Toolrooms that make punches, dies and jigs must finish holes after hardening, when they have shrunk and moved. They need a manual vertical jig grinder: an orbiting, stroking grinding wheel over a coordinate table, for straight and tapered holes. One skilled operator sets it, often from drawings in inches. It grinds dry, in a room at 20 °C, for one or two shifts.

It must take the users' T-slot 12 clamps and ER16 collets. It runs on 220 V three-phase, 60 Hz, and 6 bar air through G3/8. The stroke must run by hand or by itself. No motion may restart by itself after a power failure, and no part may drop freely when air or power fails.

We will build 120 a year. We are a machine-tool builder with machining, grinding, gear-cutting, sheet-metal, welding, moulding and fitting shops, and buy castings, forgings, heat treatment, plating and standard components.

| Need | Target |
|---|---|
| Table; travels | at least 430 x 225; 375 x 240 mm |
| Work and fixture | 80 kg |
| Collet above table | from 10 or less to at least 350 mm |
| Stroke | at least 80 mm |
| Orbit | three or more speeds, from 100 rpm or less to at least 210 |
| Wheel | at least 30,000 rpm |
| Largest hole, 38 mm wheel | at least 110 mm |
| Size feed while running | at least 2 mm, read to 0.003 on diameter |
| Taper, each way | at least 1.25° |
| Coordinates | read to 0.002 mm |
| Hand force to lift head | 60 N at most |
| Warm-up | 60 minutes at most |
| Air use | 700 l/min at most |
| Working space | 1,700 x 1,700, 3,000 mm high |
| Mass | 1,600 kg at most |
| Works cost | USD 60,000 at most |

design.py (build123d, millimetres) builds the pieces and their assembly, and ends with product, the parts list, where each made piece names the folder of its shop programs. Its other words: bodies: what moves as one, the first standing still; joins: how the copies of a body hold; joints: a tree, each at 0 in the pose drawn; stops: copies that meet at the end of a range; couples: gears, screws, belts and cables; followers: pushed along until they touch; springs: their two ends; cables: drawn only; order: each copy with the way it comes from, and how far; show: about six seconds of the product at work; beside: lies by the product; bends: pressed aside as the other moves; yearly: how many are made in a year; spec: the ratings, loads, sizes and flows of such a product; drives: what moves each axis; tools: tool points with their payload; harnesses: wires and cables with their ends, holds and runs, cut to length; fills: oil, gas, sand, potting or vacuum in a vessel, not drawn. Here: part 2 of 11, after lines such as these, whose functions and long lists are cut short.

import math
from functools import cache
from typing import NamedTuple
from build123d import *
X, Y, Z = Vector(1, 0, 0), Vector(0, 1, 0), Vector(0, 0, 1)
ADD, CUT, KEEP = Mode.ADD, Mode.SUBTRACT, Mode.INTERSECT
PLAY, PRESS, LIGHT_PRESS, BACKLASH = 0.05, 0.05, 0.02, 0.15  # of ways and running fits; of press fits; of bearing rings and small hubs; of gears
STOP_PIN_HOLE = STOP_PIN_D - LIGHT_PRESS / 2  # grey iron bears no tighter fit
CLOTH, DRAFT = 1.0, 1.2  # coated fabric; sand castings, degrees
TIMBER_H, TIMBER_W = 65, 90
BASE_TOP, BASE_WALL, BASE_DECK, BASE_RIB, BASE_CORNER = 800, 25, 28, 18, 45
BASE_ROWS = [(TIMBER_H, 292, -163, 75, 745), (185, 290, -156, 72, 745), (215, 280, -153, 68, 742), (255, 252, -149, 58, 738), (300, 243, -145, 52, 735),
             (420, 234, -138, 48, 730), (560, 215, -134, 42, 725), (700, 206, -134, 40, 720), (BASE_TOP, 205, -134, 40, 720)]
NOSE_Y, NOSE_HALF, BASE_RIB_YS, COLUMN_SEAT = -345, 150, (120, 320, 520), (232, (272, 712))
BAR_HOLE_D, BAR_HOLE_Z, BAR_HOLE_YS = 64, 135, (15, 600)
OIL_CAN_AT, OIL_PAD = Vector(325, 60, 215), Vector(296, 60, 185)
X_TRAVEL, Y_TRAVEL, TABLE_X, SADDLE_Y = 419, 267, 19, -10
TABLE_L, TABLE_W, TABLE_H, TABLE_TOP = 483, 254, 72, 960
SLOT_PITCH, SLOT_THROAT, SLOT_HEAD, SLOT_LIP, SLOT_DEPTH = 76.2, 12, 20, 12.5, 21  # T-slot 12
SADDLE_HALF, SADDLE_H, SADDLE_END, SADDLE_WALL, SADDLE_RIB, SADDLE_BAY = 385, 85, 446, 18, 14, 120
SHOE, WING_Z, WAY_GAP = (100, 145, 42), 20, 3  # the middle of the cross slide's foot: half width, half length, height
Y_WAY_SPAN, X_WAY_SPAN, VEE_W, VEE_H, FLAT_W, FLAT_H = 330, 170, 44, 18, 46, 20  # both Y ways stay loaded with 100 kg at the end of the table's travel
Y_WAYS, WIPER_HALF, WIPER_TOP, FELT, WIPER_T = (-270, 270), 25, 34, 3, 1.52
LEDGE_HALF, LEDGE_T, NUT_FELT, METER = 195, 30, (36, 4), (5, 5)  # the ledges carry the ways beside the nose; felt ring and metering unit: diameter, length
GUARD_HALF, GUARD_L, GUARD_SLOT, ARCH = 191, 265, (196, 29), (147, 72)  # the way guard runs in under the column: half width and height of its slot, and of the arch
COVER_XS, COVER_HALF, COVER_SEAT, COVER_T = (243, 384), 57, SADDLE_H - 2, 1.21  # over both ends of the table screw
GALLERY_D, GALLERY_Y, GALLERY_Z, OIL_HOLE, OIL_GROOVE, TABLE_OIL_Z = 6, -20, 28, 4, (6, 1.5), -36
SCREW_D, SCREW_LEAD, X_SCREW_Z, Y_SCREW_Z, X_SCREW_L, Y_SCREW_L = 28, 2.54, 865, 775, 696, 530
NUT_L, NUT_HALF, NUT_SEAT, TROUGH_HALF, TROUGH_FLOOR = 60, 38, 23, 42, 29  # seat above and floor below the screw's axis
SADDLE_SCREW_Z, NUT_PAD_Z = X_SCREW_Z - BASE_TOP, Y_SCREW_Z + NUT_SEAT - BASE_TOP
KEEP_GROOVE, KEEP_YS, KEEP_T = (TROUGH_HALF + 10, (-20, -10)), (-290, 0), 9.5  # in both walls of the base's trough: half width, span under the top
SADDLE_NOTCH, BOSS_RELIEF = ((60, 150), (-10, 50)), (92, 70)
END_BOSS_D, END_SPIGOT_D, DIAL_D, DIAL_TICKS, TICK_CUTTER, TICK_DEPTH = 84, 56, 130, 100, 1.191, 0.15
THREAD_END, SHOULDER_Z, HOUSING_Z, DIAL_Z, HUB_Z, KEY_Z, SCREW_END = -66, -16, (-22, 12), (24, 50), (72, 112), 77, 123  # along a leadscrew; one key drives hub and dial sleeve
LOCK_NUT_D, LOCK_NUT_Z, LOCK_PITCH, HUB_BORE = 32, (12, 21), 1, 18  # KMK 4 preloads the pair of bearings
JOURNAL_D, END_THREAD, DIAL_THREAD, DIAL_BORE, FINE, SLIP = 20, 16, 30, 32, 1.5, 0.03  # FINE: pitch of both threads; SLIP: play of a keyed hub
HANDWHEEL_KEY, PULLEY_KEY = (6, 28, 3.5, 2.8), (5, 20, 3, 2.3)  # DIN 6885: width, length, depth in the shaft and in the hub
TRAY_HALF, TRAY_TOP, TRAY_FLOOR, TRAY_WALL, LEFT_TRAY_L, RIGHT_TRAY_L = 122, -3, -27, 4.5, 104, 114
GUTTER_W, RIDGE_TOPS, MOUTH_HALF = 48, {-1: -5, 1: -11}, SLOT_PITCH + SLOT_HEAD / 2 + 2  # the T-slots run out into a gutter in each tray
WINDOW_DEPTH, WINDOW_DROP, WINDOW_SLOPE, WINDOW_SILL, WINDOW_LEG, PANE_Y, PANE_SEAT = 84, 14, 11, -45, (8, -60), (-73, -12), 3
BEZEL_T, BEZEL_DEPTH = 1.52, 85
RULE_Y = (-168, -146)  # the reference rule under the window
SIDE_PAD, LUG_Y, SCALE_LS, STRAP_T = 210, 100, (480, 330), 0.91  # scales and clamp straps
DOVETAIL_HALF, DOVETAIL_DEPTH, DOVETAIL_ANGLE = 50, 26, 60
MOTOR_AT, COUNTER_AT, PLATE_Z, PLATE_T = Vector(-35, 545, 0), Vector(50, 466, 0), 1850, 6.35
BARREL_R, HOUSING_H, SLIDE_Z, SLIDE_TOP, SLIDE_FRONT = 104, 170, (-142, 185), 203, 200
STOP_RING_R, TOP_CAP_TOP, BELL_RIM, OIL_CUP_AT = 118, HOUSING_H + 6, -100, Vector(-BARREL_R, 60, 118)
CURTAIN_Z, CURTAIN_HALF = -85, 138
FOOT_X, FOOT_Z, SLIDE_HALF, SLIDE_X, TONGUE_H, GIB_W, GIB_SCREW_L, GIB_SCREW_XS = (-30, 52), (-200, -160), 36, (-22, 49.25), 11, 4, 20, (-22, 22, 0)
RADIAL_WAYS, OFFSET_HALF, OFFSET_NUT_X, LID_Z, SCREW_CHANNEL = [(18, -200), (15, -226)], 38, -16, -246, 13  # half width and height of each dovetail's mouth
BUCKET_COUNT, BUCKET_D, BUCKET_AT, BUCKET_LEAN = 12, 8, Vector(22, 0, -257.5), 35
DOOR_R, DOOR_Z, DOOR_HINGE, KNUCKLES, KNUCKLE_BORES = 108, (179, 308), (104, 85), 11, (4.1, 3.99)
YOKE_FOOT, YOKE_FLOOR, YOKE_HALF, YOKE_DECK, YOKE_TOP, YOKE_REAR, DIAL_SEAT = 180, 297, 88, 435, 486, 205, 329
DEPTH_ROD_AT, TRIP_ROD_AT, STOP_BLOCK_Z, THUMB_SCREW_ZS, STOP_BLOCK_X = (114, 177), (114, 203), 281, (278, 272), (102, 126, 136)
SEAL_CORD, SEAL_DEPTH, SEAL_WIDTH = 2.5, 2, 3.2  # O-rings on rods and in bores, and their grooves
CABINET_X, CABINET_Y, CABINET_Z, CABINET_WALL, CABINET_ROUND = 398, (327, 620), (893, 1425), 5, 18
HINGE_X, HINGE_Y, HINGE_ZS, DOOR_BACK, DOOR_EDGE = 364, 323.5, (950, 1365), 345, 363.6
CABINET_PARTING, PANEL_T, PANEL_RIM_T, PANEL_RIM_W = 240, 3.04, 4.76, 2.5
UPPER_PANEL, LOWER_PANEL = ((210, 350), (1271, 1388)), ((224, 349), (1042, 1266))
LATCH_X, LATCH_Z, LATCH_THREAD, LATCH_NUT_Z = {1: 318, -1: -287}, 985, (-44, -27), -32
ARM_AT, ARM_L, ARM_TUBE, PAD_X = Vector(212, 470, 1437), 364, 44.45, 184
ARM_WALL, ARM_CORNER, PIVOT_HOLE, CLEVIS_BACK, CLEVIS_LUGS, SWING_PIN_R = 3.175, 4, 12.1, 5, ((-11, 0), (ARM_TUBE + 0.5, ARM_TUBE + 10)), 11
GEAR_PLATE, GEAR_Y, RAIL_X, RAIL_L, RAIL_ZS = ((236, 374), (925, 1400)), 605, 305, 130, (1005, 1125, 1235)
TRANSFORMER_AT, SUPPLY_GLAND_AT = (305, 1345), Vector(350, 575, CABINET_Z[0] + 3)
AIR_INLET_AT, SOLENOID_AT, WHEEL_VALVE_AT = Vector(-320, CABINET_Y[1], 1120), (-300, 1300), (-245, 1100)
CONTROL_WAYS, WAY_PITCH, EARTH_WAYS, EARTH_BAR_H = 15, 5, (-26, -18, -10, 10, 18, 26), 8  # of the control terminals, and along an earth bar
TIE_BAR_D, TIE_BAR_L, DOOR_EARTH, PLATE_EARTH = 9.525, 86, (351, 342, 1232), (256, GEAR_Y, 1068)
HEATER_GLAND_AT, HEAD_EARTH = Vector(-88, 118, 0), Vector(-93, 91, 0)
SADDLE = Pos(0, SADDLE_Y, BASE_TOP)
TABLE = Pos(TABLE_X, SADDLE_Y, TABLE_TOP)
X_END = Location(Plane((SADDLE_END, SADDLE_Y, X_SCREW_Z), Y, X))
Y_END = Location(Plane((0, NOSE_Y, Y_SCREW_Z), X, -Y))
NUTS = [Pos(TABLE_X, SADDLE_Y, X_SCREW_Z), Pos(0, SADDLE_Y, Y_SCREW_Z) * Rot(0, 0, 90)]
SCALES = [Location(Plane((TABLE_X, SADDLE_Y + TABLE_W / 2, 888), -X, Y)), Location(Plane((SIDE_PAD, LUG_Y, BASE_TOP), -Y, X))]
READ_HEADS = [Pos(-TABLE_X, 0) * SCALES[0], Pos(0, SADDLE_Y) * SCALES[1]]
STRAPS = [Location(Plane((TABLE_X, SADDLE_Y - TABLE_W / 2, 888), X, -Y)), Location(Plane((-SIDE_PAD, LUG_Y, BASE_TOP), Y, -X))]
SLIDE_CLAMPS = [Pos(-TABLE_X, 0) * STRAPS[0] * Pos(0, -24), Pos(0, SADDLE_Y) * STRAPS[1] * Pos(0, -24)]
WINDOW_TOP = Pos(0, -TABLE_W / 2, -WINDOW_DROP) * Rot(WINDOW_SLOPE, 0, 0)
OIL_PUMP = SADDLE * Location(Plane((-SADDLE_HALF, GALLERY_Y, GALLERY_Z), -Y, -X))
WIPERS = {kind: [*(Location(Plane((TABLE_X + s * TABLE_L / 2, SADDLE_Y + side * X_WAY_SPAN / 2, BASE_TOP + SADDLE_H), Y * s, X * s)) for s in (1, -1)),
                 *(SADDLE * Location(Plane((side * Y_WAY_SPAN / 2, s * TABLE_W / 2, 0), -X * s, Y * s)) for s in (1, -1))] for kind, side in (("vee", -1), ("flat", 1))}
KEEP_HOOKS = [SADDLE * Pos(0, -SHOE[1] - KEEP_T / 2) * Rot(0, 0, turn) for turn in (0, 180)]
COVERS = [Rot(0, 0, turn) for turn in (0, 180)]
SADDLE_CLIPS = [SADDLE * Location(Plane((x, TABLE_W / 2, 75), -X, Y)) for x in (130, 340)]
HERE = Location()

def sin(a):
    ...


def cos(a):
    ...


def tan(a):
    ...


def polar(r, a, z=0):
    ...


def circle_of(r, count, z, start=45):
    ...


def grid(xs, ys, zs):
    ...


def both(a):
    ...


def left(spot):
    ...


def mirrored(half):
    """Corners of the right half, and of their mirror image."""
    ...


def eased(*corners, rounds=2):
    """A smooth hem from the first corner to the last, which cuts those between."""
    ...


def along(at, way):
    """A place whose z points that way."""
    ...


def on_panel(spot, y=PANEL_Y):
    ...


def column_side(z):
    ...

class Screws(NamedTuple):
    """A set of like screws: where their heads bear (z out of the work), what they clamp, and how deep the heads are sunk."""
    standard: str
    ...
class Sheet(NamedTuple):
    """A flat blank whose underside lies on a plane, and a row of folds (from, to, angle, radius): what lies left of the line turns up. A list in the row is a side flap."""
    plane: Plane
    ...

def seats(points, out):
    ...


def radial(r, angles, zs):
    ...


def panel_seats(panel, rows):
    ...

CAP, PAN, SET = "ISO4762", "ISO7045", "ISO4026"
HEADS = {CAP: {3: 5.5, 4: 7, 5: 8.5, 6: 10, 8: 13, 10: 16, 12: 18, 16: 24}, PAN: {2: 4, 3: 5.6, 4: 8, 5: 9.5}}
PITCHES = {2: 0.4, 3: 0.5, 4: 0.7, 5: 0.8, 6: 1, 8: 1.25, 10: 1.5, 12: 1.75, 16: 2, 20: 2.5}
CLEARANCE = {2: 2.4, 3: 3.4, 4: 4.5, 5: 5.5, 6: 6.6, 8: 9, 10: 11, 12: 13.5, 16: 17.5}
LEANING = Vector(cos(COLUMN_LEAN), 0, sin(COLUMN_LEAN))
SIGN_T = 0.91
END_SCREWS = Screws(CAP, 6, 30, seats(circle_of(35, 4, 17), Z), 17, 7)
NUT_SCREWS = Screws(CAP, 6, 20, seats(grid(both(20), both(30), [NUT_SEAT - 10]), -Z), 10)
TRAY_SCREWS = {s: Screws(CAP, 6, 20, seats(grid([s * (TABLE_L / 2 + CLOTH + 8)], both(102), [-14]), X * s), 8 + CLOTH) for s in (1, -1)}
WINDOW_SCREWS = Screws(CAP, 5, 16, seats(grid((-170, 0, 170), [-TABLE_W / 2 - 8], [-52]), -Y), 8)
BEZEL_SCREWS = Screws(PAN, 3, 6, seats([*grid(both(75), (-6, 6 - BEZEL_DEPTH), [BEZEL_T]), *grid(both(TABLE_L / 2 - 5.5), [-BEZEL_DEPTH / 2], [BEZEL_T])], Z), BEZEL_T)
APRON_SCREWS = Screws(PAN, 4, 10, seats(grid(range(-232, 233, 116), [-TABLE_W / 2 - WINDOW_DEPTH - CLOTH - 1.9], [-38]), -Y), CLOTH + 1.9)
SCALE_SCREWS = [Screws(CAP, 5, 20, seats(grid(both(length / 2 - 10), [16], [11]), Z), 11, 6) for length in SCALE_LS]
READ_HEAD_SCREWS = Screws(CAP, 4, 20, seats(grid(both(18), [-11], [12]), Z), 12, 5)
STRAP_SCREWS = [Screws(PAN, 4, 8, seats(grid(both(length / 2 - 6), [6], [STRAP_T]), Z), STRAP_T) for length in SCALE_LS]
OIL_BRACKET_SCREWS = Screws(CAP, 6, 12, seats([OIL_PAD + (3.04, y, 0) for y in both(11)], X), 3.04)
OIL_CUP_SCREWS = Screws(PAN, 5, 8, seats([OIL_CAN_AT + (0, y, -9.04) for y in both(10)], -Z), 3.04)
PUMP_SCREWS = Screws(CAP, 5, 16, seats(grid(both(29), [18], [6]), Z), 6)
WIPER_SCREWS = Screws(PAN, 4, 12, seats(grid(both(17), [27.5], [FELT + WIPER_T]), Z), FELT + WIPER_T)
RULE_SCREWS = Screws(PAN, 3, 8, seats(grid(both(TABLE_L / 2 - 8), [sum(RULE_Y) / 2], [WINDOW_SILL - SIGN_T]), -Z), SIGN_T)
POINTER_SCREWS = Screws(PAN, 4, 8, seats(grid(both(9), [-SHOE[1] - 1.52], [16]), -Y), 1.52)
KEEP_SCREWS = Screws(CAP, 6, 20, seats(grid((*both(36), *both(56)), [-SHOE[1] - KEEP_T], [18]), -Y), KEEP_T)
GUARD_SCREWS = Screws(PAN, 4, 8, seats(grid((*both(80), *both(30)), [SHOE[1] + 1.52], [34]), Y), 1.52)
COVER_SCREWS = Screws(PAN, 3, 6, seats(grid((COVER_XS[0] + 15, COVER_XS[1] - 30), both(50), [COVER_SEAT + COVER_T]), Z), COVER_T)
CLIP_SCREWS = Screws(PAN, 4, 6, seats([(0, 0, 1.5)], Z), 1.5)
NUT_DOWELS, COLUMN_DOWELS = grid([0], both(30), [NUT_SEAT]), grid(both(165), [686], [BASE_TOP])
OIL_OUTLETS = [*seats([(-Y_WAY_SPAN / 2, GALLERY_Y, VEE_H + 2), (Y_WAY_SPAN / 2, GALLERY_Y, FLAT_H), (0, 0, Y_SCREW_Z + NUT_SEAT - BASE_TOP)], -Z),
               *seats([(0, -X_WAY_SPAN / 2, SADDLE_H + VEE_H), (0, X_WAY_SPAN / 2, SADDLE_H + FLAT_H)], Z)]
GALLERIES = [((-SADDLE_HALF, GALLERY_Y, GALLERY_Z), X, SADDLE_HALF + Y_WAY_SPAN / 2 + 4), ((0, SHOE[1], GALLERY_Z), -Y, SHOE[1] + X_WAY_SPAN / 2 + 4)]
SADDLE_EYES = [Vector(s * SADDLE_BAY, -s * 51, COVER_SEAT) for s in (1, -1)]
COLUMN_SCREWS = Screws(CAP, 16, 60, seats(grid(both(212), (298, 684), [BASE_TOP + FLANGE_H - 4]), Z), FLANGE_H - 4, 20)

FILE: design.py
MANIFOLD_SCREWS = Screws(CAP, 6, 45, seats([(-10, 139, YOKE_DECK + 33), *grid(both(61), [169], [YOKE_DECK + 33])], Z), 33, 14)
STOP_BLOCK_SCREWS = Screws(CAP, 5, 25, seats(grid([120], [160], (STOP_BLOCK_Z - 9, STOP_BLOCK_Z + 9)), X), 18, 7)
CABINET_SCREWS = {s: Screws(CAP, 8, 20, [along(Vector(s * p.X, p.Y, p.Z), Vector(s * LEANING.X, 0, LEANING.Z))
                                         for p in (Vector(column_side(z), y, z) + LEANING * CABINET_WALL for y in (385, 560) for z in (960, 1360))], CABINET_WALL) for s in (1, -1)}
PANEL_SCREWS = {s: Screws(PAN, 4, 10, seats([(s * p.X, p.Y, p.Z) for p in panel_seats(UPPER_PANEL, 2) + panel_seats(LOWER_PANEL, 3)], -Y), PANEL_RIM_T) for s in (1, -1)}
HINGES = {s: [Pos(s * HINGE_X, HINGE_Y, z) * Rot(0, 90 - 90 * s, 0) for z in HINGE_ZS] for s in (1, -1)}
LEAF_SCREWS = {s: Screws(PAN, 3, 6, seats(grid([s * 9], [1.5], (-17, 0, 17)), -Y), 2) for s in (1, -1)}  # 1: on the cabinet, -1: on the door
LATCHES = {s: on_panel((LATCH_X[s], LATCH_Z), CABINET_Y[0]) for s in (1, -1)}
RESET = on_panel((256, 944), CABINET_Y[0])
LATCH_SCREWS = Screws(PAN, 4, 10, seats(grid(both(18), both(21), [5]), Z), 5)
NOTICE_SCREWS = Screws(PAN, 3, 6, seats(grid((-338, -236), [CABINET_Y[0] - SIGN_T], [1028]), -Y), SIGN_T)
DATA_PLATE_SCREWS = Screws(PAN, 3, 6, seats(grid([CABINET_X + SIGN_T], (443, 537), (1055, 1230)), X), SIGN_T)
CLEVIS_SCREWS = Screws(CAP, 8, 20, seats(grid([PAD_X + CLEVIS_BACK - ARM_AT.X], both(38), [ARM_TUBE / 2]), X), CLEVIS_BACK)
ARM_BOLT = Screws(CAP, 12, 65, seats([(0, 0, CLEVIS_LUGS[1][1])], Z), CLEVIS_LUGS[1][1])
READOUT_SCREWS = Screws(PAN, 5, 12, seats(grid(both(100), both(28), [0]), -Z), 3.04)
READOUT_POST_SCREWS = Screws(PAN, 4, 10, seats(circle_of(17, 3, 3.04), Z), 3.04)
LAMP_ARM_SCREWS = Screws(PAN, 5, 12, seats(grid([PAD_X + 4], [395], (1468, 1528)), X), 4)
EXHAUSTS = circle_of(19, 6, -324)
BUCKETS = [Plane(Rot(0, 0, 360 * (k + 0.5) / BUCKET_COUNT) * along(BUCKET_AT, Y * sin(BUCKET_LEAN) - Z * cos(BUCKET_LEAN))).offset(-11) for k in range(BUCKET_COUNT)]
GIBS = [Pos(x, half + (TONGUE_H + 1) / 2 / tan(DOVETAIL_ANGLE), mouth + s * (TONGUE_H + 1) / 2) * Rot(0, 90 - 90 * s, 0) for (half, mouth), s, x in zip(RADIAL_WAYS, (1, -1), (sum(FOOT_X) / 2, 0))]
GIB_SCREWS = [along((gib * Pos(x, GIB_W - 2 + GIB_SCREW_L)).position, Y) for gib in GIBS for x in GIB_SCREW_XS]
GEAR_PLATE_SCREWS = Screws(PAN, 5, 12, seats(grid((244, 358), [GEAR_Y], (937, 1392)), -Y), PLATE_T)
RAILS = [on_panel((RAIL_X, z), GEAR_Y) for z in RAIL_ZS]
RAIL_SCREWS = Screws(PAN, 4, 6, seats(grid(both(50), [0], [1]), Z), 1)
TRANSFORMER, SOLENOID, WHEEL_VALVE = (on_panel(spot, GEAR_Y) for spot in (TRANSFORMER_AT, SOLENOID_AT, WHEEL_VALVE_AT))
CABINET_BAR, DOOR_BAR = EARTH_BARS = [on_panel((-320, 1200), GEAR_Y), Location(Plane((-DOOR_EARTH[0], DOOR_EARTH[1], 1182), Z, Y))]  # on the left
EARTH_BAR_SCREW = Screws(PAN, 5, 16, seats([Z * EARTH_BAR_H], Z), EARTH_BAR_H)
FILTER = on_panel((AIR_INLET_AT.X, AIR_INLET_AT.Z), AIR_INLET_AT.Y - CABINET_WALL)
TRANSFORMER_SCREWS = Screws(PAN, 5, 8, seats(grid(both(55), both(28), [2]), Z), 2)
SOLENOID_SCREWS = Screws(CAP, 4, 30, seats(grid(both(10), [-20], [22]), Z), 22)
EARTH_SCREWS = {where: Screws(PAN, 5, 8, seats([Vector(at) + out * 1], out), 1) for where, at, out in ((0, PLATE_EARTH, -Y), (1, DOOR_EARTH, Y), (-1, left(DOOR_EARTH), Y))}
HEAD_EARTH_SCREW = Screws(PAN, 5, 8, seats([HEAD_EARTH - Z], -Z), 1)
RING_STUDS = radial(STOP_RING_R, (-98, -82, -20, -160), [-13])
CABINET_STUDS = {s: along((s * CABINET_X, 352, 1400), X * s) for s in (1, -1)}

# Bent sheet and hanging cloth
OIL_BRACKET = Sheet(Plane(OIL_PAD, Y, X), 3.04, [(-20, -11), (20, -11), (20, 59), (-20, 59)], [((-20, 21.21), (20, 21.21), 90, 3.04)], 0.38)
POINTER = Sheet(Plane((0, -SHOE[1], 16), X, -Y), 1.52, [(-16, -8), (16, -8), (16, 8), (6, 14), (6, 143), (0.5, 154), (-0.5, 154), (-6, 143), (-6, 14), (-16, 8)],
                [((-6, v), (6, v), angle, 1.52) for v, angle in ((22, 90), (64, -90), (137, -90))], 0.38)
WAY_GUARD = Sheet(Plane(Y * SHOE[1], -X, Y), 1.52, mirrored([(GUARD_HALF + 18, 20 - GUARD_L), (GUARD_HALF + 18, 6), (GUARD_HALF - 6, 6), (GUARD_HALF - 6, 20), (SHOE[0] - 5, 20), (SHOE[0] - 5, SHOE[2])]),
                  [((SHOE[0] - 5, 24.5), (5 - SHOE[0], 24.5), 90, 1.52), [((GUARD_HALF, 6), (GUARD_HALF, 20 - GUARD_L), -90, 1.52)], ((-GUARD_HALF, 20 - GUARD_L), (-GUARD_HALF, 6), -90, 1.52)], 0.38)
FRONT_APRON = Sheet(Plane((0, -TABLE_W / 2 - WINDOW_DEPTH, -30), X, -Y), CLOTH,
                    [(241, 0), (-241, 0), *eased((-241, -150), (-252, -268), (-192, -297), (-120, -256), (-55, -212)),
                     *eased((22, -212), (90, -240), (175, -288), (255, -330), (350, -345), (425, -327), (495, -276)), (344, -75), (241, -64)],
                    [((241, -32), (-241, -32), 74, 14), [((-72, -212), (-241, -56), -60, 14), ((-158, -286), (-241, -88), 17, 30)],
                     ((241, -54), (45, -212), -35, 14), ((256, -68), (150, -245), -70, 10), ((274, -74), (207, -296), 58, 12), ((293, -80), (303, -339), -36, 14), ((313, -79), (395, -328), 44, 14), ((332, -73), (452, -314), -53, 12)])
SIDE_HEM, HEM_FOLD = mirrored([(110, -36), (110, 0), (MOUTH_HALF, 0), (MOUTH_HALF, -16.5)]), ((110, -31), (-110, -31), 90, 2)
RIGHT_APRON = Sheet(Plane((TABLE_L / 2, 0, -6), Y, X), CLOTH, [*SIDE_HEM, (-505, -36), (-480, -218), (215, -218), (215, -36)],
                    [HEM_FOLD, [((156, -36), (156, -218), -80, 12)],
                     ((-152, -218), (-152, -36), -85, 12), ((-182, -218), (-500, -60), 22, 30), ((-260, -218), (-495, -115), -50, 14), ((-350, -218), (-490, -168), 48, 14)])
LEFT_APRON = Sheet(Plane((-TABLE_L / 2, 0, -6), -Y, -X), CLOTH, [*SIDE_HEM, (-300, -36), (-818, -84), (-826, -236), (166, -208), (365, -317), (452, -235), (527, -58), (300, -36)],
                   [HEM_FOLD, [((-156, -218), (-156, -36), -88, 12)],
                    ((152, -36), (152, -208), -84, 12), ((500, -120), (185, -212), -10, 40), ((468, -194), (195, -226), 27, 25), ((420, -270), (230, -246), -22, 25)])
CURTAIN = Sheet(Plane((0, SLIDE_FRONT, CURTAIN_Z + 10), X, -Y), CLOTH, mirrored([(130, -403), *eased((250, -375), (250, -140), (CURTAIN_HALF, -22), rounds=3), (CURTAIN_HALF, 0)]),
                [[((152, -30), (158, -400), -75, 16)], ((-158, -400), (-152, -30), -75, 16)])


# Features

def outline(points):
    """A sketch through corners (u, v) or (u, v, radius); a negative radius is a chamfer."""
    with BuildSketch() as sketch:
        Polygon(*[p[:2] for p in points], align=None)
        for u, v, r in (p for p in points if len(p) > 2 and p[2]):
            (fillet if r > 0 else chamfer)(sketch.vertices().sort_by_distance((u, v, 0))[0], abs(r))
    return sketch.sketch


def oblong(us, vs, r=0):
    return [(us[0], vs[0], r), (us[1], vs[0], r), (us[1], vs[1], r), (us[0], vs[1], r)]


def across(axis, at):
    return Pos(axis * at) * Location(Plane.YZ if axis is X else Plane.XZ if axis is Y else Plane.XY)


def prism(points, axis, span, mode=ADD):
    """An outline extruded along X (corners y, z), Y (x, z) or Z (x, y)."""
    return extrude(across(axis, min(span)) * outline(points), abs(span[1] - span[0]), dir=axis, mode=mode)


def block(xs, ys, zs, mode=ADD, r=0):
    return prism(oblong(xs, ys, r), Z, zs, mode)


def pillow(xs, ys, zs, r, mode=ADD):
    """A block with all its edges rounded."""
    with BuildPart() as part:
        block(xs, ys, zs)
        fillet(part.edges(), r)
    add(part.part, mode=mode)


def rod(d, at, way, length, mode=ADD):
    add(Solid.make_cylinder(d / 2, length, Plane(origin=at, z_dir=way)), mode=mode)


def hole(d, at, way, depth):
    rod(d, at, way, depth, CUT)


def drilled(d, at, way, depth):
    """A blind hole with the drill's point."""
    turned([(0, 0), (d / 2, 0), (d / 2, depth), (0, depth + 0.3 * d)], along(at, way), CUT)


def disc(d, zs, at=(0, 0), mode=ADD):
    rod(d, (*at, zs[0]), Z, zs[1] - zs[0], mode)


def bore(d, zs, at=(0, 0)):
    disc(d, zs, at, CUT)


def turned(points, place=HERE, mode=ADD):
    """A profile (r, z) or (r, z, radius) revolved about the z of that place."""
    revolve(place * (Plane.XZ * outline(points)), Axis.Z.located(place), mode=mode)


def hexagon(flats, zs, mode=ADD):
    prism([tuple(p)[:2] for p in circle_of(flats / 2 / cos(30), 6, 0, 0)], Z, zs, mode)


def bent_rod(d, points, r, mode=ADD):
    with BuildLine() as path:
        FilletPolyline(*points, radius=r)
    start = Plane(origin=points[0], z_dir=Vector(points[1]) - Vector(points[0]))
    sweep(Face(Wire.make_circle(d / 2, start)), path.wire(), mode=mode)


def counterbore_d(screws):
    return HEADS[screws.standard][screws.d] + 1


def clearance(screws, *places):
    """Through holes and counterbores of a set of screws."""
    planes = [Plane(place * seat) for place in places or [HERE] for seat in screws.seats]
    add([Solid.make_cylinder(CLEARANCE[screws.d] / 2, screws.grip + 1, p.offset(-screws.grip - 0.5)) for p in planes], mode=CUT)
    if screws.sunk:
        add([Solid.make_cylinder(counterbore_d(screws) / 2, screws.sunk, p) for p in planes], mode=CUT)


def drafted(points, axis, parting, *ends, mode=ADD, draft=DRAFT, edge=0):
    """An outline at the parting that narrows toward each end, where its edge may be rounded."""
    face = (across(axis, parting) * outline(points)).face()
    with BuildPart() as part:
        for end in ends:
            way = axis * math.copysign(1, end - parting)
            extrude(face if face.normal_at().dot(way) > 0 else -face, abs(end - parting), dir=way, taper=draft)
            if edge:
                fillet(part.faces().sort_by(Axis((0, 0, 0), way))[-1].edges(), edge)
    add(part.part, mode=mode)


def tapped(screws, *places):
    depth = screws.length + 3.5 * PITCHES[screws.d]
    add([Solid.make_cylinder(screws.d / 2, depth, Plane(place * seat).offset(-depth)) for place in places or [HERE] for seat in screws.seats], mode=CUT)


def tick_lines(r, length, count, step, start):
    """Where the cutter stands for each line on a rim, and how long the line is: each fifth one is longer."""
    return [(polar(r + TICK_CUTTER / 2 - TICK_DEPTH, start + step * k), length * (1.6 if k % 5 == 0 else 1)) for k in range(count)]


def ticks(r, z, length, count, step, start=0):
    add([Solid.make_cylinder(TICK_CUTTER / 2, abs(size), Plane(at + Z * min(z, z + size), at, Z)) for at, size in tick_lines(r, length, count, step, start)], mode=CUT)


def involute(module, teeth, flank_points, shift):
    """Corners of a 20 degree spur gear with a tooth on +x."""
    pitch = module * teeth / 2
    base, root, tip = pitch * cos(20), pitch + (shift - 1.25) * module, pitch + (shift + 1.05) * module
    unrolled = lambda r: math.degrees(math.sqrt(max(r / base, 1) ** 2 - 1) - math.acos(min(base / r, 1)))
    start, half_tooth = max(root, base), 90 / teeth + math.degrees((shift * module * tan(20) - BACKLASH / 2) / pitch)
    radii = [root] * (root < base) + [start + (tip - start) * k / (flank_points - 1) for k in range(flank_points)]
    flank = [(r, half_tooth + unrolled(pitch) - unrolled(r)) for r in radii]
    return [tuple(polar(r, 360 * k / teeth + s * a))[:2] for k in range(teeth) for s in (-1, 1) for r, a in flank[::-s]]


def cut_teeth(module, teeth, zs, flank_points=4, shift=0.0):
    with BuildSketch(Plane.XY.offset(zs[0])) as gaps:
        Circle(module * (teeth / 2 + 2))
        Polygon(*involute(module, teeth, flank_points, shift), align=None, mode=CUT)
    extrude(gaps.sketch, zs[1] - zs[0], dir=Z, mode=CUT)


def dovetail(half, mouth, depth):
    """Corners of a dovetail that widens from its mouth by depth (up, if positive)."""
    return mirrored([(half, mouth), (half + abs(depth) / tan(DOVETAIL_ANGLE), mouth + depth)])


def tongue(half, mouth, height):
    return dovetail(half - PLAY, mouth, height)


def gibbed_groove(half, mouth, depth):
    """A dovetail groove with room for a gib on its +y side."""
    return [(y + GIB_W * (y > 0), z) for y, z in dovetail(half, mouth, depth)]


def key_slot(d, key, z, mode=CUT, play=0.0):
    """A round-ended key on the +x side of a shaft, or its seat."""
    width, length, depth, _ = key
    with BuildSketch(Plane((d / 2 - depth, 0, z), Z, X)) as plan:
        SlotOverall(length - play, width - play)
    extrude(plan.sketch, width, mode=mode)


def eased_bore(d, zs):
    turned([(0, zs[0]), (d / 2 + 0.5, zs[0]), (d / 2, zs[0] + 0.5), (d / 2, zs[1] - 0.5), (d / 2 + 0.5, zs[1]), (0, zs[1])], mode=CUT)


def keyed_bore(d, key, zs):
    eased_bore(d, zs)
    block((0, d / 2 + key[3]), both(key[0] / 2), zs, CUT)


def seal_span(z, width=SEAL_WIDTH):
    return z - width / 2, z + width / 2


def seal_groove(d, z, depth=SEAL_DEPTH, width=SEAL_WIDTH):
    """The groove for an O-ring, in a shaft or a bore of that size."""
    turned(oblong((d / 2 - depth, d / 2 + depth), seal_span(z, width)), mode=CUT)


def ring_span(z, thick=1.0):
    return z, z + thick + 0.1


def ring_groove(ring, z, thick=1.0):
    turned(oblong([d / 2 for d in ring], ring_span(z, thick)), mode=CUT)


def stud(d, pitch, tip, shoulder):
    """Corners of a threaded end, from the axis at its tip to the root of its relief."""
    root, way = d / 2 - 0.75 * pitch, math.copysign(1, shoulder - tip)
    relief = shoulder - way * max(2 * pitch, 2)
    return [(0, tip), (d / 2, tip, -0.75 * pitch), (d / 2, relief - way * 0.75 * pitch), (root, relief), (root, shoulder)]


def way_sections(span, z, groove=False):
    """A vee and a flat standing on z, or the grooves that ride on them."""
    gap, relief, middle = (PLAY, 2, span / 2) if groove else (0, 0, span / 2)
    top = VEE_H + relief
    return [[(u - middle, v + z + gap) for u, v in mirrored([(VEE_W / 2, 0), (VEE_W / 2 - top, top)])],
            oblong((middle - FLAT_W / 2 - relief, middle + FLAT_W / 2 + relief), (z, z + FLAT_H + gap))]


def ways(axis, span, length, z, mode=ADD):
    for corners in way_sections(span, z, mode == CUT):
        prism(corners, axis, length, mode)


def faired(rows, count):
    """Rows at even heights, on curves that pass through the given ones without overshoot."""
    rates = [[(v - u) / (b[0] - a[0]) for u, v in zip(a, b)] for a, b in zip(rows, rows[1:])]
    slopes = [rates[0], *([2 * p * q / (p + q) if p * q > 0 else 0 for p, q in zip(a, b)] for a, b in zip(rates, rates[1:])), rates[-1]]
    for i in range(count):
        z = rows[0][0] + (rows[-1][0] - rows[0][0]) * i / (count - 1)
        k = max(j for j in range(len(rows) - 1) if rows[j][0] <= z)
        h = rows[k + 1][0] - rows[k][0]
        t = (z - rows[k][0]) / h
        yield [(1 + 2 * t) * (1 - t) ** 2 * a + t * (1 - t) ** 2 * h * p + t * t * (3 - 2 * t) * b + t * t * (t - 1) * h * q
               for a, b, p, q in zip(rows[k], rows[k + 1], slopes[k], slopes[k + 1])]


def beyond(corners, start, way):
    """The part of an outline that lies on one side of a line."""
    kept = []
    for a, b in zip(corners, corners[1:] + corners[:1]):
        p, q = (a - start).dot(way), (b - start).dot(way)
        kept += [a] * (p >= 0) + ([a + (b - a) * (p / (p - q))] if p * q < 0 else [])
    return kept


def panels_and_folds(sheet):
    """The flat panels of a sheet as (place, corners), and its folds as (cross-sections, axis, angle, radius, line in the blank)."""
    place, corners, up = Location(sheet.plane), [Vector(p) for p in sheet.blank], Z * sheet.thickness
    if not sheet.folds:
        return [(place, corners)], []
    ((a, b, angle, radius), *onward), others = (sheet.folds[0], sheet.folds[1:]) if isinstance(sheet.folds[0], list) else (sheet.folds, [])
    line = (Vector(b) - Vector(a)).normalized()
    way, width = Z.cross(line), math.radians(abs(angle)) * (radius + sheet.k * sheet.thickness)
    start = Vector(a) - way * (width / 2)
    centre, sections, chords = start + (up + Z * radius if angle > 0 else -Z * radius), [], []
    for t in (0, 0.25, 0.5, 0.75, 1):
        edge = start + way * (width * t)
        p, *_, q = sorted((c for c in beyond(corners, edge, way) if abs((c - edge).dot(way)) < 1e-6), key=line.dot)
        bent = place * Pos(centre) * Location((0, 0, 0), line, angle * t) * Pos(-centre - way * (width * t))
        sections.append(bent * Wire.make_polygon([p, q, q + up, p + up]))
        chords.append((p, q))
    stays = panels_and_folds(sheet._replace(blank=beyond(corners, start, -way), folds=others))
    turns = panels_and_folds(sheet._replace(plane=Plane(bent), blank=beyond(corners, edge, way), folds=onward))
    return stays[0] + turns[0], [*turns[1], *stays[1], (sections, Axis(centre, line * angle).located(place), angle, radius, chords[2])]


def folded(sheet):
    panels, folds = panels_and_folds(sheet)
    solids = [place * Solid.extrude(Face(Wire.make_polygon(corners)), Z * sheet.thickness) for place, corners in panels]
    for sections, axis, angle, *_ in folds:
        square = abs(sections[0].length - sections[-1].length) + abs((Face(sections[0]).center() - Face(sections[-1]).center()).dot(axis.direction)) < 1e-5
        solids.append(Solid.revolve(Face(sections[0]), abs(angle), axis) if square else Solid.make_loft(sections))
    add(solids[0].fuse(*solids[1:], glue=True, tol=1e-4))


def spokes(rows, angles):
    """Spokes of oval section through rows (r, z, width, thickness)."""
    spoke = Solid.make_loft([Wire([Edge.make_ellipse(w / 2, t / 2, Plane((r, 0, z), Y, X))]) for r, z, w, t in rows])
    add([Rot(0, 0, angle) * spoke for angle in angles])


def rim(d, thick, z):
    turned(oblong((d / 2 - thick, d / 2), (z - thick / 2, z + thick / 2), thick / 2 - 0.25), Rot(0, 0, 55))


def knuckle_gaps(y, d, zs, odd):
    """Where the knuckles of a hinge's other side lie, as seen along x."""
    step = (zs[1] - zs[0]) / KNUCKLES
    return [oblong((y - d / 2 - 1.2, y + d / 2 + 1.2), (zs[0] + k * step - 0.2, zs[0] + (k + 1) * step + 0.2), 1.6) for k in range(1 - odd, KNUCKLES, 2)]


def knuckles(at, d, zs, odd):
    """Cuts a hinge's bead into knuckles, and drills them for the pin."""
    for corners in knuckle_gaps(at[1], d, zs, odd):
        prism(corners, X, (at[0] - 8, at[0] + 8), CUT)
    bore(KNUCKLE_BORES[odd], zs, at)


# Base and slides

def make_timber(length=220):
    with BuildPart() as part:
        block(both(length / 2), both(TIMBER_W / 2), (0, TIMBER_H))
    return part.part


def make_short_timber():
    return make_timber(160)


def pedestal(wall):
    sections = []
    for z, half, front, bow, rear in faired(BASE_ROWS, 22):
        half, front, rear = half - wall, front + wall, rear - wall
        flank = rear - half * tan(DRAFT)
        with BuildSketch(Plane.XY.offset(z)) as section:
            with BuildLine():
                ThreePointArc((-half, front + bow), (0, front), (half, front + bow))
                Polyline((half, front + bow), (half, flank), (0, rear), (-half, flank), (-half, front + bow))
            make_face()
            fillet([corner for corner in section.vertices() if abs(corner.X) > 1], BASE_CORNER - wall)
        sections.append(section.sketch.face().outer_wire())
    return Solid.make_loft(sections)


def stop_pins(travel):
    return both(travel / 2 + NUT_L / 2 + 5)

def base_casting():
    """Parted at x = 0."""
    ceiling, floor, (seat_half, seat_ys) = BASE_TOP - BASE_DECK, Y_SCREW_Z - TROUGH_FLOOR, COLUMN_SEAT
    with BuildPart() as webs:  # deck, and cross walls with their core holes; the ways stand close to the side walls
        roots = [p for y in BASE_RIB_YS for p in ((y - BASE_RIB / 2, ceiling, 10), (y - BASE_RIB / 2, 180, 8), (y + BASE_RIB / 2, 180, 8), (y + BASE_RIB / 2, ceiling, 10))]
        prism([(-400, ceiling), *roots, (900, ceiling), (900, BASE_TOP + 1), (-400, BASE_TOP + 1)], X, both(400))
        for z in (330, 560):
            hole(150, (0, 0, z), Y, 700)
        prism(oblong(both(TROUGH_HALF + BASE_RIB), (floor - 16, BASE_TOP), 16), Y, (-400, 228))
    with BuildPart() as room:
        add(pedestal(BASE_WALL))
        prism([(NOSE_Y + 34, BASE_TOP), (NOSE_Y + 34, 728, 15), (-155, 668, 200), (-52, 462), (-52, BASE_TOP)], X, both(NOSE_HALF - BASE_WALL))
        add(webs.part, mode=CUT)
    with BuildPart() as nose:
        drafted([(NOSE_Y + 3, BASE_TOP + 40), (NOSE_Y + 3, 713, 40), (-177, 648, 190), (-72, 438), (-40, 438), (-40, BASE_TOP + 40)], X, 0, *both(NOSE_HALF))
        fillet([e for e in nose.edges() if abs(e.center().X) > NOSE_HALF - 1 and e.center().Z < BASE_TOP and e.center().Y < -75], 14)
        block(both(200), (-400, 0), (BASE_TOP, BASE_TOP + 50), CUT)
    with BuildPart() as part:
        add([pedestal(0), nose.part])
        block(both(seat_half), seat_ys, (BASE_TOP - 40, BASE_TOP), r=28)
        prism(mirrored([(NOSE_HALF - 5, BASE_TOP - LEDGE_T - 15), (LEDGE_HALF, BASE_TOP - LEDGE_T, 8), (LEDGE_HALF, BASE_TOP)]), Y, (Y_WAYS[0] - 5, -60))
        block(both(SIDE_PAD), (LUG_Y - SCALE_LS[1] / 2 - 1, LUG_Y + SCALE_LS[1] / 2 + 1), (BASE_TOP - 34, BASE_TOP))
        drafted(oblong((OIL_PAD.Y - 24, OIL_PAD.Y + 24), (OIL_PAD.Z - 14, OIL_PAD.Z + 14), 6), X, OIL_PAD.X - 20, OIL_PAD.X, draft=3)
        add(room.part, mode=CUT)
        ways(Y, Y_WAY_SPAN, Y_WAYS, BASE_TOP)
        rod(END_BOSS_D, Y_END.position, Y, 40)
        block(both(TROUGH_HALF), (NOSE_Y + 45, 210), (floor, BASE_TOP), CUT, 12)
        prism(oblong(both(27), (0, TIMBER_H + 28), 8), Y, (-180, -110), CUT)  # pinch bar notch
    return part.part


def keep_groove():
    half, zs = KEEP_GROOVE
    return oblong(both(half), [BASE_TOP + z for z in zs])


def make_base():
    with BuildPart() as part:
        add(base_casting())
        with BuildPart(mode=CUT):
            rod(END_SPIGOT_D, Y_END.position, Y, 50)
            prism(keep_groove(), Y, KEEP_YS)
            for y in stop_pins(Y_TRAVEL):
                rod(STOP_PIN_HOLE, (0, y, Y_SCREW_Z - TROUGH_FLOOR), -Z, 20)
            for y in BAR_HOLE_YS:
                rod(BAR_HOLE_D, (-320, y, BAR_HOLE_Z), X, 640)
            for at in COLUMN_DOWELS:
                rod(12, at, -Z, 20)
        tapped(SCALE_SCREWS[1], SCALES[1])
        tapped(STRAP_SCREWS[1], STRAPS[1])
        tapped(END_SCREWS, Y_END)
        tapped(COLUMN_SCREWS)
        tapped(OIL_BRACKET_SCREWS)
    return part.part


def make_oil_can_bracket():
    with BuildPart() as part:
        folded(OIL_BRACKET)
        clearance(OIL_BRACKET_SCREWS)
        clearance(OIL_CUP_SCREWS)
    return part.part


def make_oil_can_cup():
    with BuildPart() as part:
        turned([(0, -6), (36, -6, 5), (41, 8, 1), (37, 8, 1), (34, 0, 1), (0, 0)])
        tapped(OIL_CUP_SCREWS, Pos(-OIL_CAN_AT))
    return part.part


def make_oil_can():
    with BuildPart() as part:
        turned([(0, 0), (32, 0), (34, 12), (42, 22, 4), (36, 40, 20), (9, 48), (9, 60), (0, 60)])
        bent_rod(5, [(0, 0, 58), (0, 0, 72), (38, 0, 135)], 15)
    return part.part


def cross_slide_room():
    """The core: the leadscrew's trough, the bays between the ribs, and the hole of the bearing boss."""
    floor, inside = SADDLE_SCREW_Z - TROUGH_FLOOR, TABLE_W / 2 - SADDLE_WALL
    with BuildPart() as room:
        block(both(SADDLE_HALF - 25), both(TROUGH_HALF), (floor, SADDLE_H + 10), r=12)
        for k in range(-3, 3):
            xs = (k * SADDLE_BAY + SADDLE_RIB / 2, (k + 1) * SADDLE_BAY - SADDLE_RIB / 2)
            prism(oblong(xs, (floor, SADDLE_H - SADDLE_WALL), 6), Y, (-inside, 0))
            xs = (max(xs[0], SADDLE_WALL - SIDE_PAD), min(xs[1], SIDE_PAD - SADDLE_WALL))
            if xs[0] < xs[1]:
                prism(oblong(xs, (floor, SADDLE_H - SADDLE_WALL), 6), Y, (0, inside))
        rod(END_SPIGOT_D - 8, (SADDLE_END + 40, 0, SADDLE_SCREW_Z), -X, 130)
    return room.part


def oil_groove(axis, span, half):
    """Corners of the groove in a flat way that runs along that axis."""
    sides = [span / 2 + u for u in both(OIL_GROOVE[0] / 2)]
    return oblong(*((both(half), sides) if axis is X else (sides, both(half))), OIL_GROOVE[0] / 2 - 0.1)


def cover_seat():
    return oblong(both(COVER_HALF + 1), (COVER_SEAT, SADDLE_H + 5))


def make_cross_slide():
    (half, length, height), local = SHOE, SADDLE.inverse()
    with BuildPart() as part:  # a ribbed box under the aprons
        prism(mirrored([(SIDE_PAD, WAY_GAP), (SIDE_PAD, WING_Z), (SADDLE_HALF, WING_Z), (SADDLE_HALF, SADDLE_H)]), Y, both(TABLE_W / 2))
        block(both(half), both(length), (WAY_GAP, height))
        for s in (1, -1):  # seats of the read head and the clamp
            prism(oblong(*SADDLE_NOTCH), X, (s * SIDE_PAD, s * SADDLE_HALF), CUT)
        block(both(NUT_HALF), both(NUT_L / 2), (NUT_PAD_Z, WAY_GAP))
        ways(X, X_WAY_SPAN, both(SADDLE_HALF), SADDLE_H)
        rod(END_BOSS_D, (SADDLE_HALF, 0, SADDLE_SCREW_Z), X, SADDLE_END - SADDLE_HALF)
        add(cross_slide_room(), mode=CUT)
        ways(Y, Y_WAY_SPAN, both(150), 0, CUT)
        prism(oil_groove(Y, Y_WAY_SPAN, TABLE_W / 2 - 25), Z, (0, FLAT_H + OIL_GROOVE[1]), CUT)
        prism(cover_seat(), X, both(SADDLE_HALF), CUT)
        with BuildPart(mode=CUT):
            rod(END_SPIGOT_D, (SADDLE_END, 0, SADDLE_SCREW_Z), -X, 90)
            for seat in (Plane(local * place) for place in SLIDE_CLAMPS):
                rod(8, seat.origin, -seat.z_dir, 20)
                rod(4, seat.origin - seat.y_dir * 12, -seat.z_dir, 8)
            for x in stop_pins(X_TRAVEL):
                rod(STOP_PIN_HOLE, (x, 0, SADDLE_SCREW_Z - TROUGH_FLOOR), -Z, 20)
            for at in NUT_DOWELS:
                rod(6, (local * NUTS[1] * Pos(at)).position, Z, 10)
            for at in SADDLE_EYES:
                rod(10, at, -Z, 16)
            for gallery in GALLERIES:  # oil from the pump to the four ways and the nut
                rod(GALLERY_D, *gallery)
            rod(8, (0, SHOE[1], GALLERY_Z), -Y, 13)
            for outlet in map(Plane, OIL_OUTLETS):
                rod(OIL_HOLE, outlet.origin, -outlet.z_dir, abs(outlet.origin.Z - GALLERY_Z))
                rod(METER[0], outlet.offset(1).origin, -outlet.z_dir, METER[1] + 4)
        tapped(READ_HEAD_SCREWS, *[local * place for place in READ_HEADS])
        tapped(END_SCREWS, local * X_END)
        tapped(NUT_SCREWS, local * NUTS[1])
        tapped(PUMP_SCREWS, local * OIL_PUMP)
        tapped(POINTER_SCREWS)
        tapped(KEEP_SCREWS)
        tapped(GUARD_SCREWS)
        tapped(COVER_SCREWS, *COVERS)
        tapped(WIPER_SCREWS, *[local * place for places in WIPERS.values() for place in places[2:]])
        tapped(CLIP_SCREWS, *[local * place for place in SADDLE_CLIPS])
    return part.part


def make_way_guard():
    with BuildPart() as part:
        folded(WAY_GUARD)
        clearance(GUARD_SCREWS)
    return part.part


def make_trough_cover():
    with BuildPart() as part:
        block(COVER_XS, both(COVER_HALF), (COVER_SEAT, COVER_SEAT + COVER_T), r=3)
        clearance(COVER_SCREWS)
    return part.part


def make_metering_unit():
    d, length = METER
    with BuildPart() as part:
        bush(1, d, (-length, 0))
        hexagon(d / 2, (-1.5, 0), CUT)
    return part.part


def make_keep_hook():
    (half, (floor, roof)), stem, shoulder = KEEP_GROOVE, TROUGH_HALF - 3.5, WAY_GAP + 1
    with BuildPart() as part:  # holds the cross slide down when the loaded table overhangs its ways; set with a feeler
        prism([(24, floor + 1, 2), (half - 1, floor + 1, 1), (half - 1, roof - PLAY, 0.5), (stem, roof - PLAY, 3.3), (stem, shoulder, 3.3), (66, shoulder, 2), (66, 30, 2), (24, 30, 2)], Y, both(KEEP_T / 2))
        clearance(KEEP_SCREWS, KEEP_HOOKS[0].inverse() * SADDLE)
    return part.part


def table_pockets():
    with BuildPart() as pockets:
        for xs in ((-218, -131), (-117, -28), (28, 156)):
            drafted(oblong(xs, both(52), 12), Z, -TABLE_H - 5, -36, draft=2, edge=5)
    return pockets.part


def t_slots():
    slot = mirrored([(SLOT_THROAT / 2 + 2, 1), (SLOT_THROAT / 2, -1), (SLOT_THROAT / 2, -SLOT_LIP), (SLOT_HEAD / 2, -SLOT_LIP), (SLOT_HEAD / 2, -SLOT_DEPTH)])
    return [[(y + k * SLOT_PITCH, z) for y, z in slot] for k in (-1, 0, 1)]


def make_table():
    local, roof = TABLE.inverse(), FLAT_H - TABLE_H - WAY_GAP
    with BuildPart() as part:
        block(both(TABLE_L / 2), both(TABLE_W / 2), (-TABLE_H, 0))
        ways(X, X_WAY_SPAN, both(TABLE_L / 2), -TABLE_H - WAY_GAP, CUT)
        add(table_pockets(), mode=CUT)  # ribbed underside
        hole(BOSS_RELIEF[0], (TABLE_L / 2, 0, X_SCREW_Z - TABLE_TOP), -X, BOSS_RELIEF[1])  # passes over the bearing boss
        for corners in t_slots():
            prism(corners, X, both(TABLE_L / 2), CUT)
        prism(oil_groove(X, X_WAY_SPAN, X_TRAVEL / 2 + 6), Z, (roof, roof + OIL_GROOVE[1]), CUT)
        for y in (0, X_WAY_SPAN / 2):  # oil from the flat way to the nut
            bore(OIL_HOLE, (-TABLE_H, TABLE_OIL_Z), (0, y))
        hole(GALLERY_D, (0, TABLE_W / 2, TABLE_OIL_Z), -Y, TABLE_W / 2 + 4)
        hole(8, (0, TABLE_W / 2, TABLE_OIL_Z), -Y, 13)
        for at in NUT_DOWELS:
            hole(6, (local * NUTS[0] * Pos(at)).position, Z, 10)
        tapped(NUT_SCREWS, local * NUTS[0])
        tapped(SCALE_SCREWS[0], local * SCALES[0])
        tapped(STRAP_SCREWS[0], local * STRAPS[0])
        tapped(WIPER_SCREWS, *[local * place for places in WIPERS.values() for place in places[:2]])
        for screws in (*TRAY_SCREWS.values(), WINDOW_SCREWS):
            tapped(screws)
    return part.part


def make_scale(k):
    with BuildPart() as part:
        block(both(SCALE_LS[k] / 2), (1, 31), (0, 16))
        clearance(SCALE_SCREWS[k])
    return part.part


def make_read_head():
    with BuildPart() as part:
        block(both(25), (-18, 0), (0, 16))
        clearance(READ_HEAD_SCREWS)
    return part.part


def clamp_strap(k):
    with BuildPart() as part:
        block(both(SCALE_LS[k] / 2), (-18, 11), (0, STRAP_T), r=2)
        clearance(STRAP_SCREWS[k])
    return part.part


def make_table_strap():
    return clamp_strap(0)


def wiper(kind, clear, zs):
    """Felt that lies on the way, or the plate that stands clear of it."""
    foot = WAY_GAP + 1
    notch = [(VEE_W / 2 - VEE_H + clear / 2, VEE_H + clear), (VEE_W / 2 - foot + 1.5 * clear, foot), (WIPER_HALF, foot, 1)]
    with BuildPart() as part:
        prism(mirrored([*(notch if kind == "vee" else [(WIPER_HALF, FLAT_H + clear, 1)]), (WIPER_HALF, WIPER_TOP, 3)]), Z, zs)
        clearance(WIPER_SCREWS)
    return part.part


def make_vee_wiper():
    return wiper("vee", 0, (0, FELT))


def make_flat_wiper():
    return wiper("flat", 0, (0, FELT))


def make_vee_wiper_plate():
    return wiper("vee", 1, (FELT, FELT + WIPER_T))


def make_flat_wiper_plate():
    return wiper("flat", 1, (FELT, FELT + WIPER_T))


def make_oil_pump():
    with BuildPart() as part:
        block(both(36), (-8, 44), (0, 6), r=5)
        pillow(both(22), (-40, 44), (2, 36), 5)
        rod(16, (0, 44, 20), Y, 6)
        bore(GALLERY_D, (0, 8))
        bore(12, (8, 30))
        bore(8, (30, 36))
        clearance(PUMP_SCREWS)
    return part.part


def make_oil_pump_plunger():
    with BuildPart() as part:
        turned([(0, 20), (5.97, 20), (5.97, 30), (3.97, 30), (3.97, 49), (12, 49), (12, 56, 3), (0, 56)])
    return part.part


def rule_ticks(travel, edge, way, top):
    """One engraved line for each turn of the leadscrew, each tenth one longer."""
    count = int(travel / 2 / SCREW_LEAD)
    with BuildSketch(Plane.XY.offset(top)) as lines:
        for length in (4, 7):
            with Locations(*[(k * SCREW_LEAD, edge + way * (0.5 + length / 2)) for k in range(-count, count + 1) if (k % 10 == 0) == (length == 7)]):
                Rectangle(0.3, length)
    extrude(lines.sketch, -0.3, mode=CUT)


def make_table_rule():
    with BuildPart() as part:
        block(both(TABLE_L / 2 - 2), RULE_Y, (WINDOW_SILL - SIGN_T, WINDOW_SILL), r=2)
        clearance(RULE_SCREWS)
        rule_ticks(X_TRAVEL, RULE_Y[0], 1, WINDOW_SILL)
    return part.part


def make_pointer():
    with BuildPart() as part:
        folded(POINTER)
        clearance(POINTER_SCREWS)
    return part.part


def make_cross_strap():
    with BuildPart() as part:  # also the cross slide's reference rule, read at the clamp shoe
        add(clamp_strap(1))
        rule_ticks(Y_TRAVEL, -3, 1, STRAP_T)
    return part.part


def make_clamp_shoe():
    with BuildPart() as part:  # stands on its heel and pinches the strap
        block(both(15), (-18, 20), (0, 10), r=2)
        block(both(15), (-15, 20), (0, STRAP_T), CUT)
        bore(CLEARANCE[8], (0, 10))
        bore(4.2, (0, 10), (0, -12))
    return part.part


def make_slide_clamp_screw():
    with BuildPart() as part:
        turned([*stud(8, PITCHES[8], -14, 10), (7.5, 10, -0.5), (7.5, 34, 2), (17, 34, -1), (17, 46, -1), (0, 46)])
    return part.part


def tray_dish(side, wall):
    root, (length, notch) = TABLE_L / 2 + CLOTH, (RIGHT_TRAY_L, 46) if side > 0 else (LEFT_TRAY_L, 0)  # the dial is read through the notch
    x0, x1, half, gap = root - 3.5 + 3 * wall, root + length - wall, TRAY_HALF - wall, notch + wall
    plan = [(x0, half, wall), (x1, half, 16 - wall)] + ([(x1, gap, 16 - wall), (root + 32 - wall, gap, 14 + wall)] if notch else [])
    with BuildPart() as body:
        drafted([(side * p[0], s * p[1], *p[2:]) for s in (1, -1) for p in plan[::s]], Z, TRAY_TOP, TRAY_FLOOR + wall, draft=3, edge=wall / 2)
        prism([(side * x, z + wall) for x, z in ((root + 40, TRAY_FLOOR), (root + length, TRAY_FLOOR + 12), (root + length, TRAY_FLOOR))], Y, both(TRAY_HALF), CUT)
    return body.part


def tray_casting(side):
    ridge = TABLE_L / 2 + GUTTER_W
    with BuildPart() as room:
        add(tray_dish(side, TRAY_WALL))
        prism(oblong((side * ridge, side * (ridge + TRAY_WALL)), (TRAY_FLOOR, RIDGE_TOPS[side]), 2), Y, both(TRAY_HALF), CUT)
    with BuildPart() as part:
        add(tray_dish(side, 0))
        add(room.part, mode=CUT)
    return part.part


def tray_mouth(side):
    return oblong((side * (TABLE_L / 2 - 8), side * (TABLE_L / 2 + 20)), both(MOUTH_HALF), 3.5)


def tray_seats(side):
    """Milled seats for the screws' heads."""
    return [oblong((at.X, at.X + side * 14), (at.Y - 10, at.Y + 10), 3.5) for at in (seat.position for seat in TRAY_SCREWS[side].seats)]


def tray(side):
    with BuildPart() as part:
        add(tray_casting(side))
        block((0, side * (TABLE_L / 2 + CLOTH)), both(TRAY_HALF), (TRAY_FLOOR, 0), CUT)
        for corners in tray_seats(side):
            prism(corners, Z, (TRAY_FLOOR + 6, 0), CUT)
        prism(tray_mouth(side), Z, (TRAY_FLOOR + TRAY_WALL, 0), CUT)
        clearance(TRAY_SCREWS[side])
    return part.part


def make_left_tray():
    return tray(-1)


def make_right_tray():
    return tray(1)


def window_opening():
    with BuildPart() as opening:
        drafted(oblong(both(TABLE_L / 2 - 15), (-TABLE_W / 2 - WINDOW_DEPTH + 17, -TABLE_W / 2 - 16), 5), Z, 5 - WINDOW_DROP, WINDOW_LEG[1], draft=2)
    return opening.part


def pane_outline(room):
    return oblong(both(TABLE_L / 2 - 11 + room), (PANE_Y[0] - room, PANE_Y[1] + room), 3 + room)


def make_window_frame():
    back, front, (leg, foot) = -TABLE_W / 2, -TABLE_W / 2 - WINDOW_DEPTH, WINDOW_LEG
    low = -WINDOW_DROP - WINDOW_DEPTH * tan(WINDOW_SLOPE)
    with BuildPart() as part:
        prism([(back, -WINDOW_DROP), (front, low), (front, WINDOW_SILL), (back - leg, WINDOW_SILL), (back - leg, foot), (back, foot)], X, both(TABLE_L / 2))
        add(window_opening(), mode=CUT)
        extrude(WINDOW_TOP * outline(pane_outline(1)), -PANE_SEAT, mode=CUT)
        clearance(WINDOW_SCREWS)
        tapped(BEZEL_SCREWS, WINDOW_TOP)
        tapped(APRON_SCREWS)
        tapped(RULE_SCREWS)
    return part.part


def make_window_pane():
    with BuildPart() as part:
        prism(pane_outline(0), Z, (-PANE_SEAT, 0))
    return part.part


def make_window_bezel():
    with BuildPart() as part:
        block(both(TABLE_L / 2), (-BEZEL_DEPTH, -0.5), (0, BEZEL_T), r=1)
        prism([(x, y, 4) for x, y, _ in pane_outline(-2)], Z, (0, BEZEL_T), CUT)
        clearance(BEZEL_SCREWS)
    return part.part


def make_apron_strip():
    back = -TABLE_W / 2 - WINDOW_DEPTH - CLOTH
    with BuildPart() as part:
        block(both(TABLE_L / 2), (back - 1.9, back), (-45, -30))
        clearance(APRON_SCREWS)
    return part.part


def cloth(sheet, screws):
    with BuildPart() as part:
        folded(sheet)
        clearance(screws)
    return part.part


def make_front_apron():
    return cloth(FRONT_APRON, APRON_SCREWS)


def make_right_apron():
    return cloth(RIGHT_APRON, TRAY_SCREWS[1])


def make_left_apron():
    return cloth(LEFT_APRON, TRAY_SCREWS[-1])


def leadscrew(length):
    r, neck, seat, hub = SCREW_D / 2, SCREW_D / 2 - 2, JOURNAL_D / 2, (HUB_BORE - SLIP) / 2
    with BuildPart() as part:  # 10 threads an inch; shaft seat 7204
        turned([(0, -length), (r, -length, -2), (r, THREAD_END - 2), (neck, THREAD_END), (neck, THREAD_END + 8, 1), (r, THREAD_END + 8, -0.5), (r, SHOULDER_Z, -0.5), (seat, SHOULDER_Z),
                (seat, LOCK_NUT_Z[0] - 2), *stud(JOURNAL_D, LOCK_PITCH, LOCK_NUT_Z[1] - 0.5, LOCK_NUT_Z[0] - 2)[:0:-1], (hub, LOCK_NUT_Z[1] - 0.5), (hub, HUB_Z[1] - 5, -1), *stud(END_THREAD, FINE, SCREW_END, HUB_Z[1] - 5)[::-1]])
        key_slot(HUB_BORE, HANDWHEEL_KEY, KEY_Z)  # keyed shaft 18
    return part.part


def make_table_screw():
    return leadscrew(X_SCREW_L)


def make_cross_screw():
    return leadscrew(Y_SCREW_L)


def make_leadscrew_nut():
    with BuildPart() as part:
        prism(mirrored([(22, -26), (22, NUT_SEAT - NUT_SCREWS.grip), (NUT_HALF, NUT_SEAT - NUT_SCREWS.grip), (NUT_HALF, NUT_SEAT)]), X, both(NUT_L / 2))
        hole(SCREW_D, (-NUT_L / 2, 0, 0), X, NUT_L)
        for s in (1, -1):
            hole(NUT_FELT[0], (s * NUT_L / 2, 0, 0), X * -s, NUT_FELT[1])
        bore(OIL_HOLE, (0, NUT_SEAT))
        clearance(NUT_SCREWS)
        for at in NUT_DOWELS:
            hole(6, at, -Z, NUT_SCREWS.grip)
    return part.part
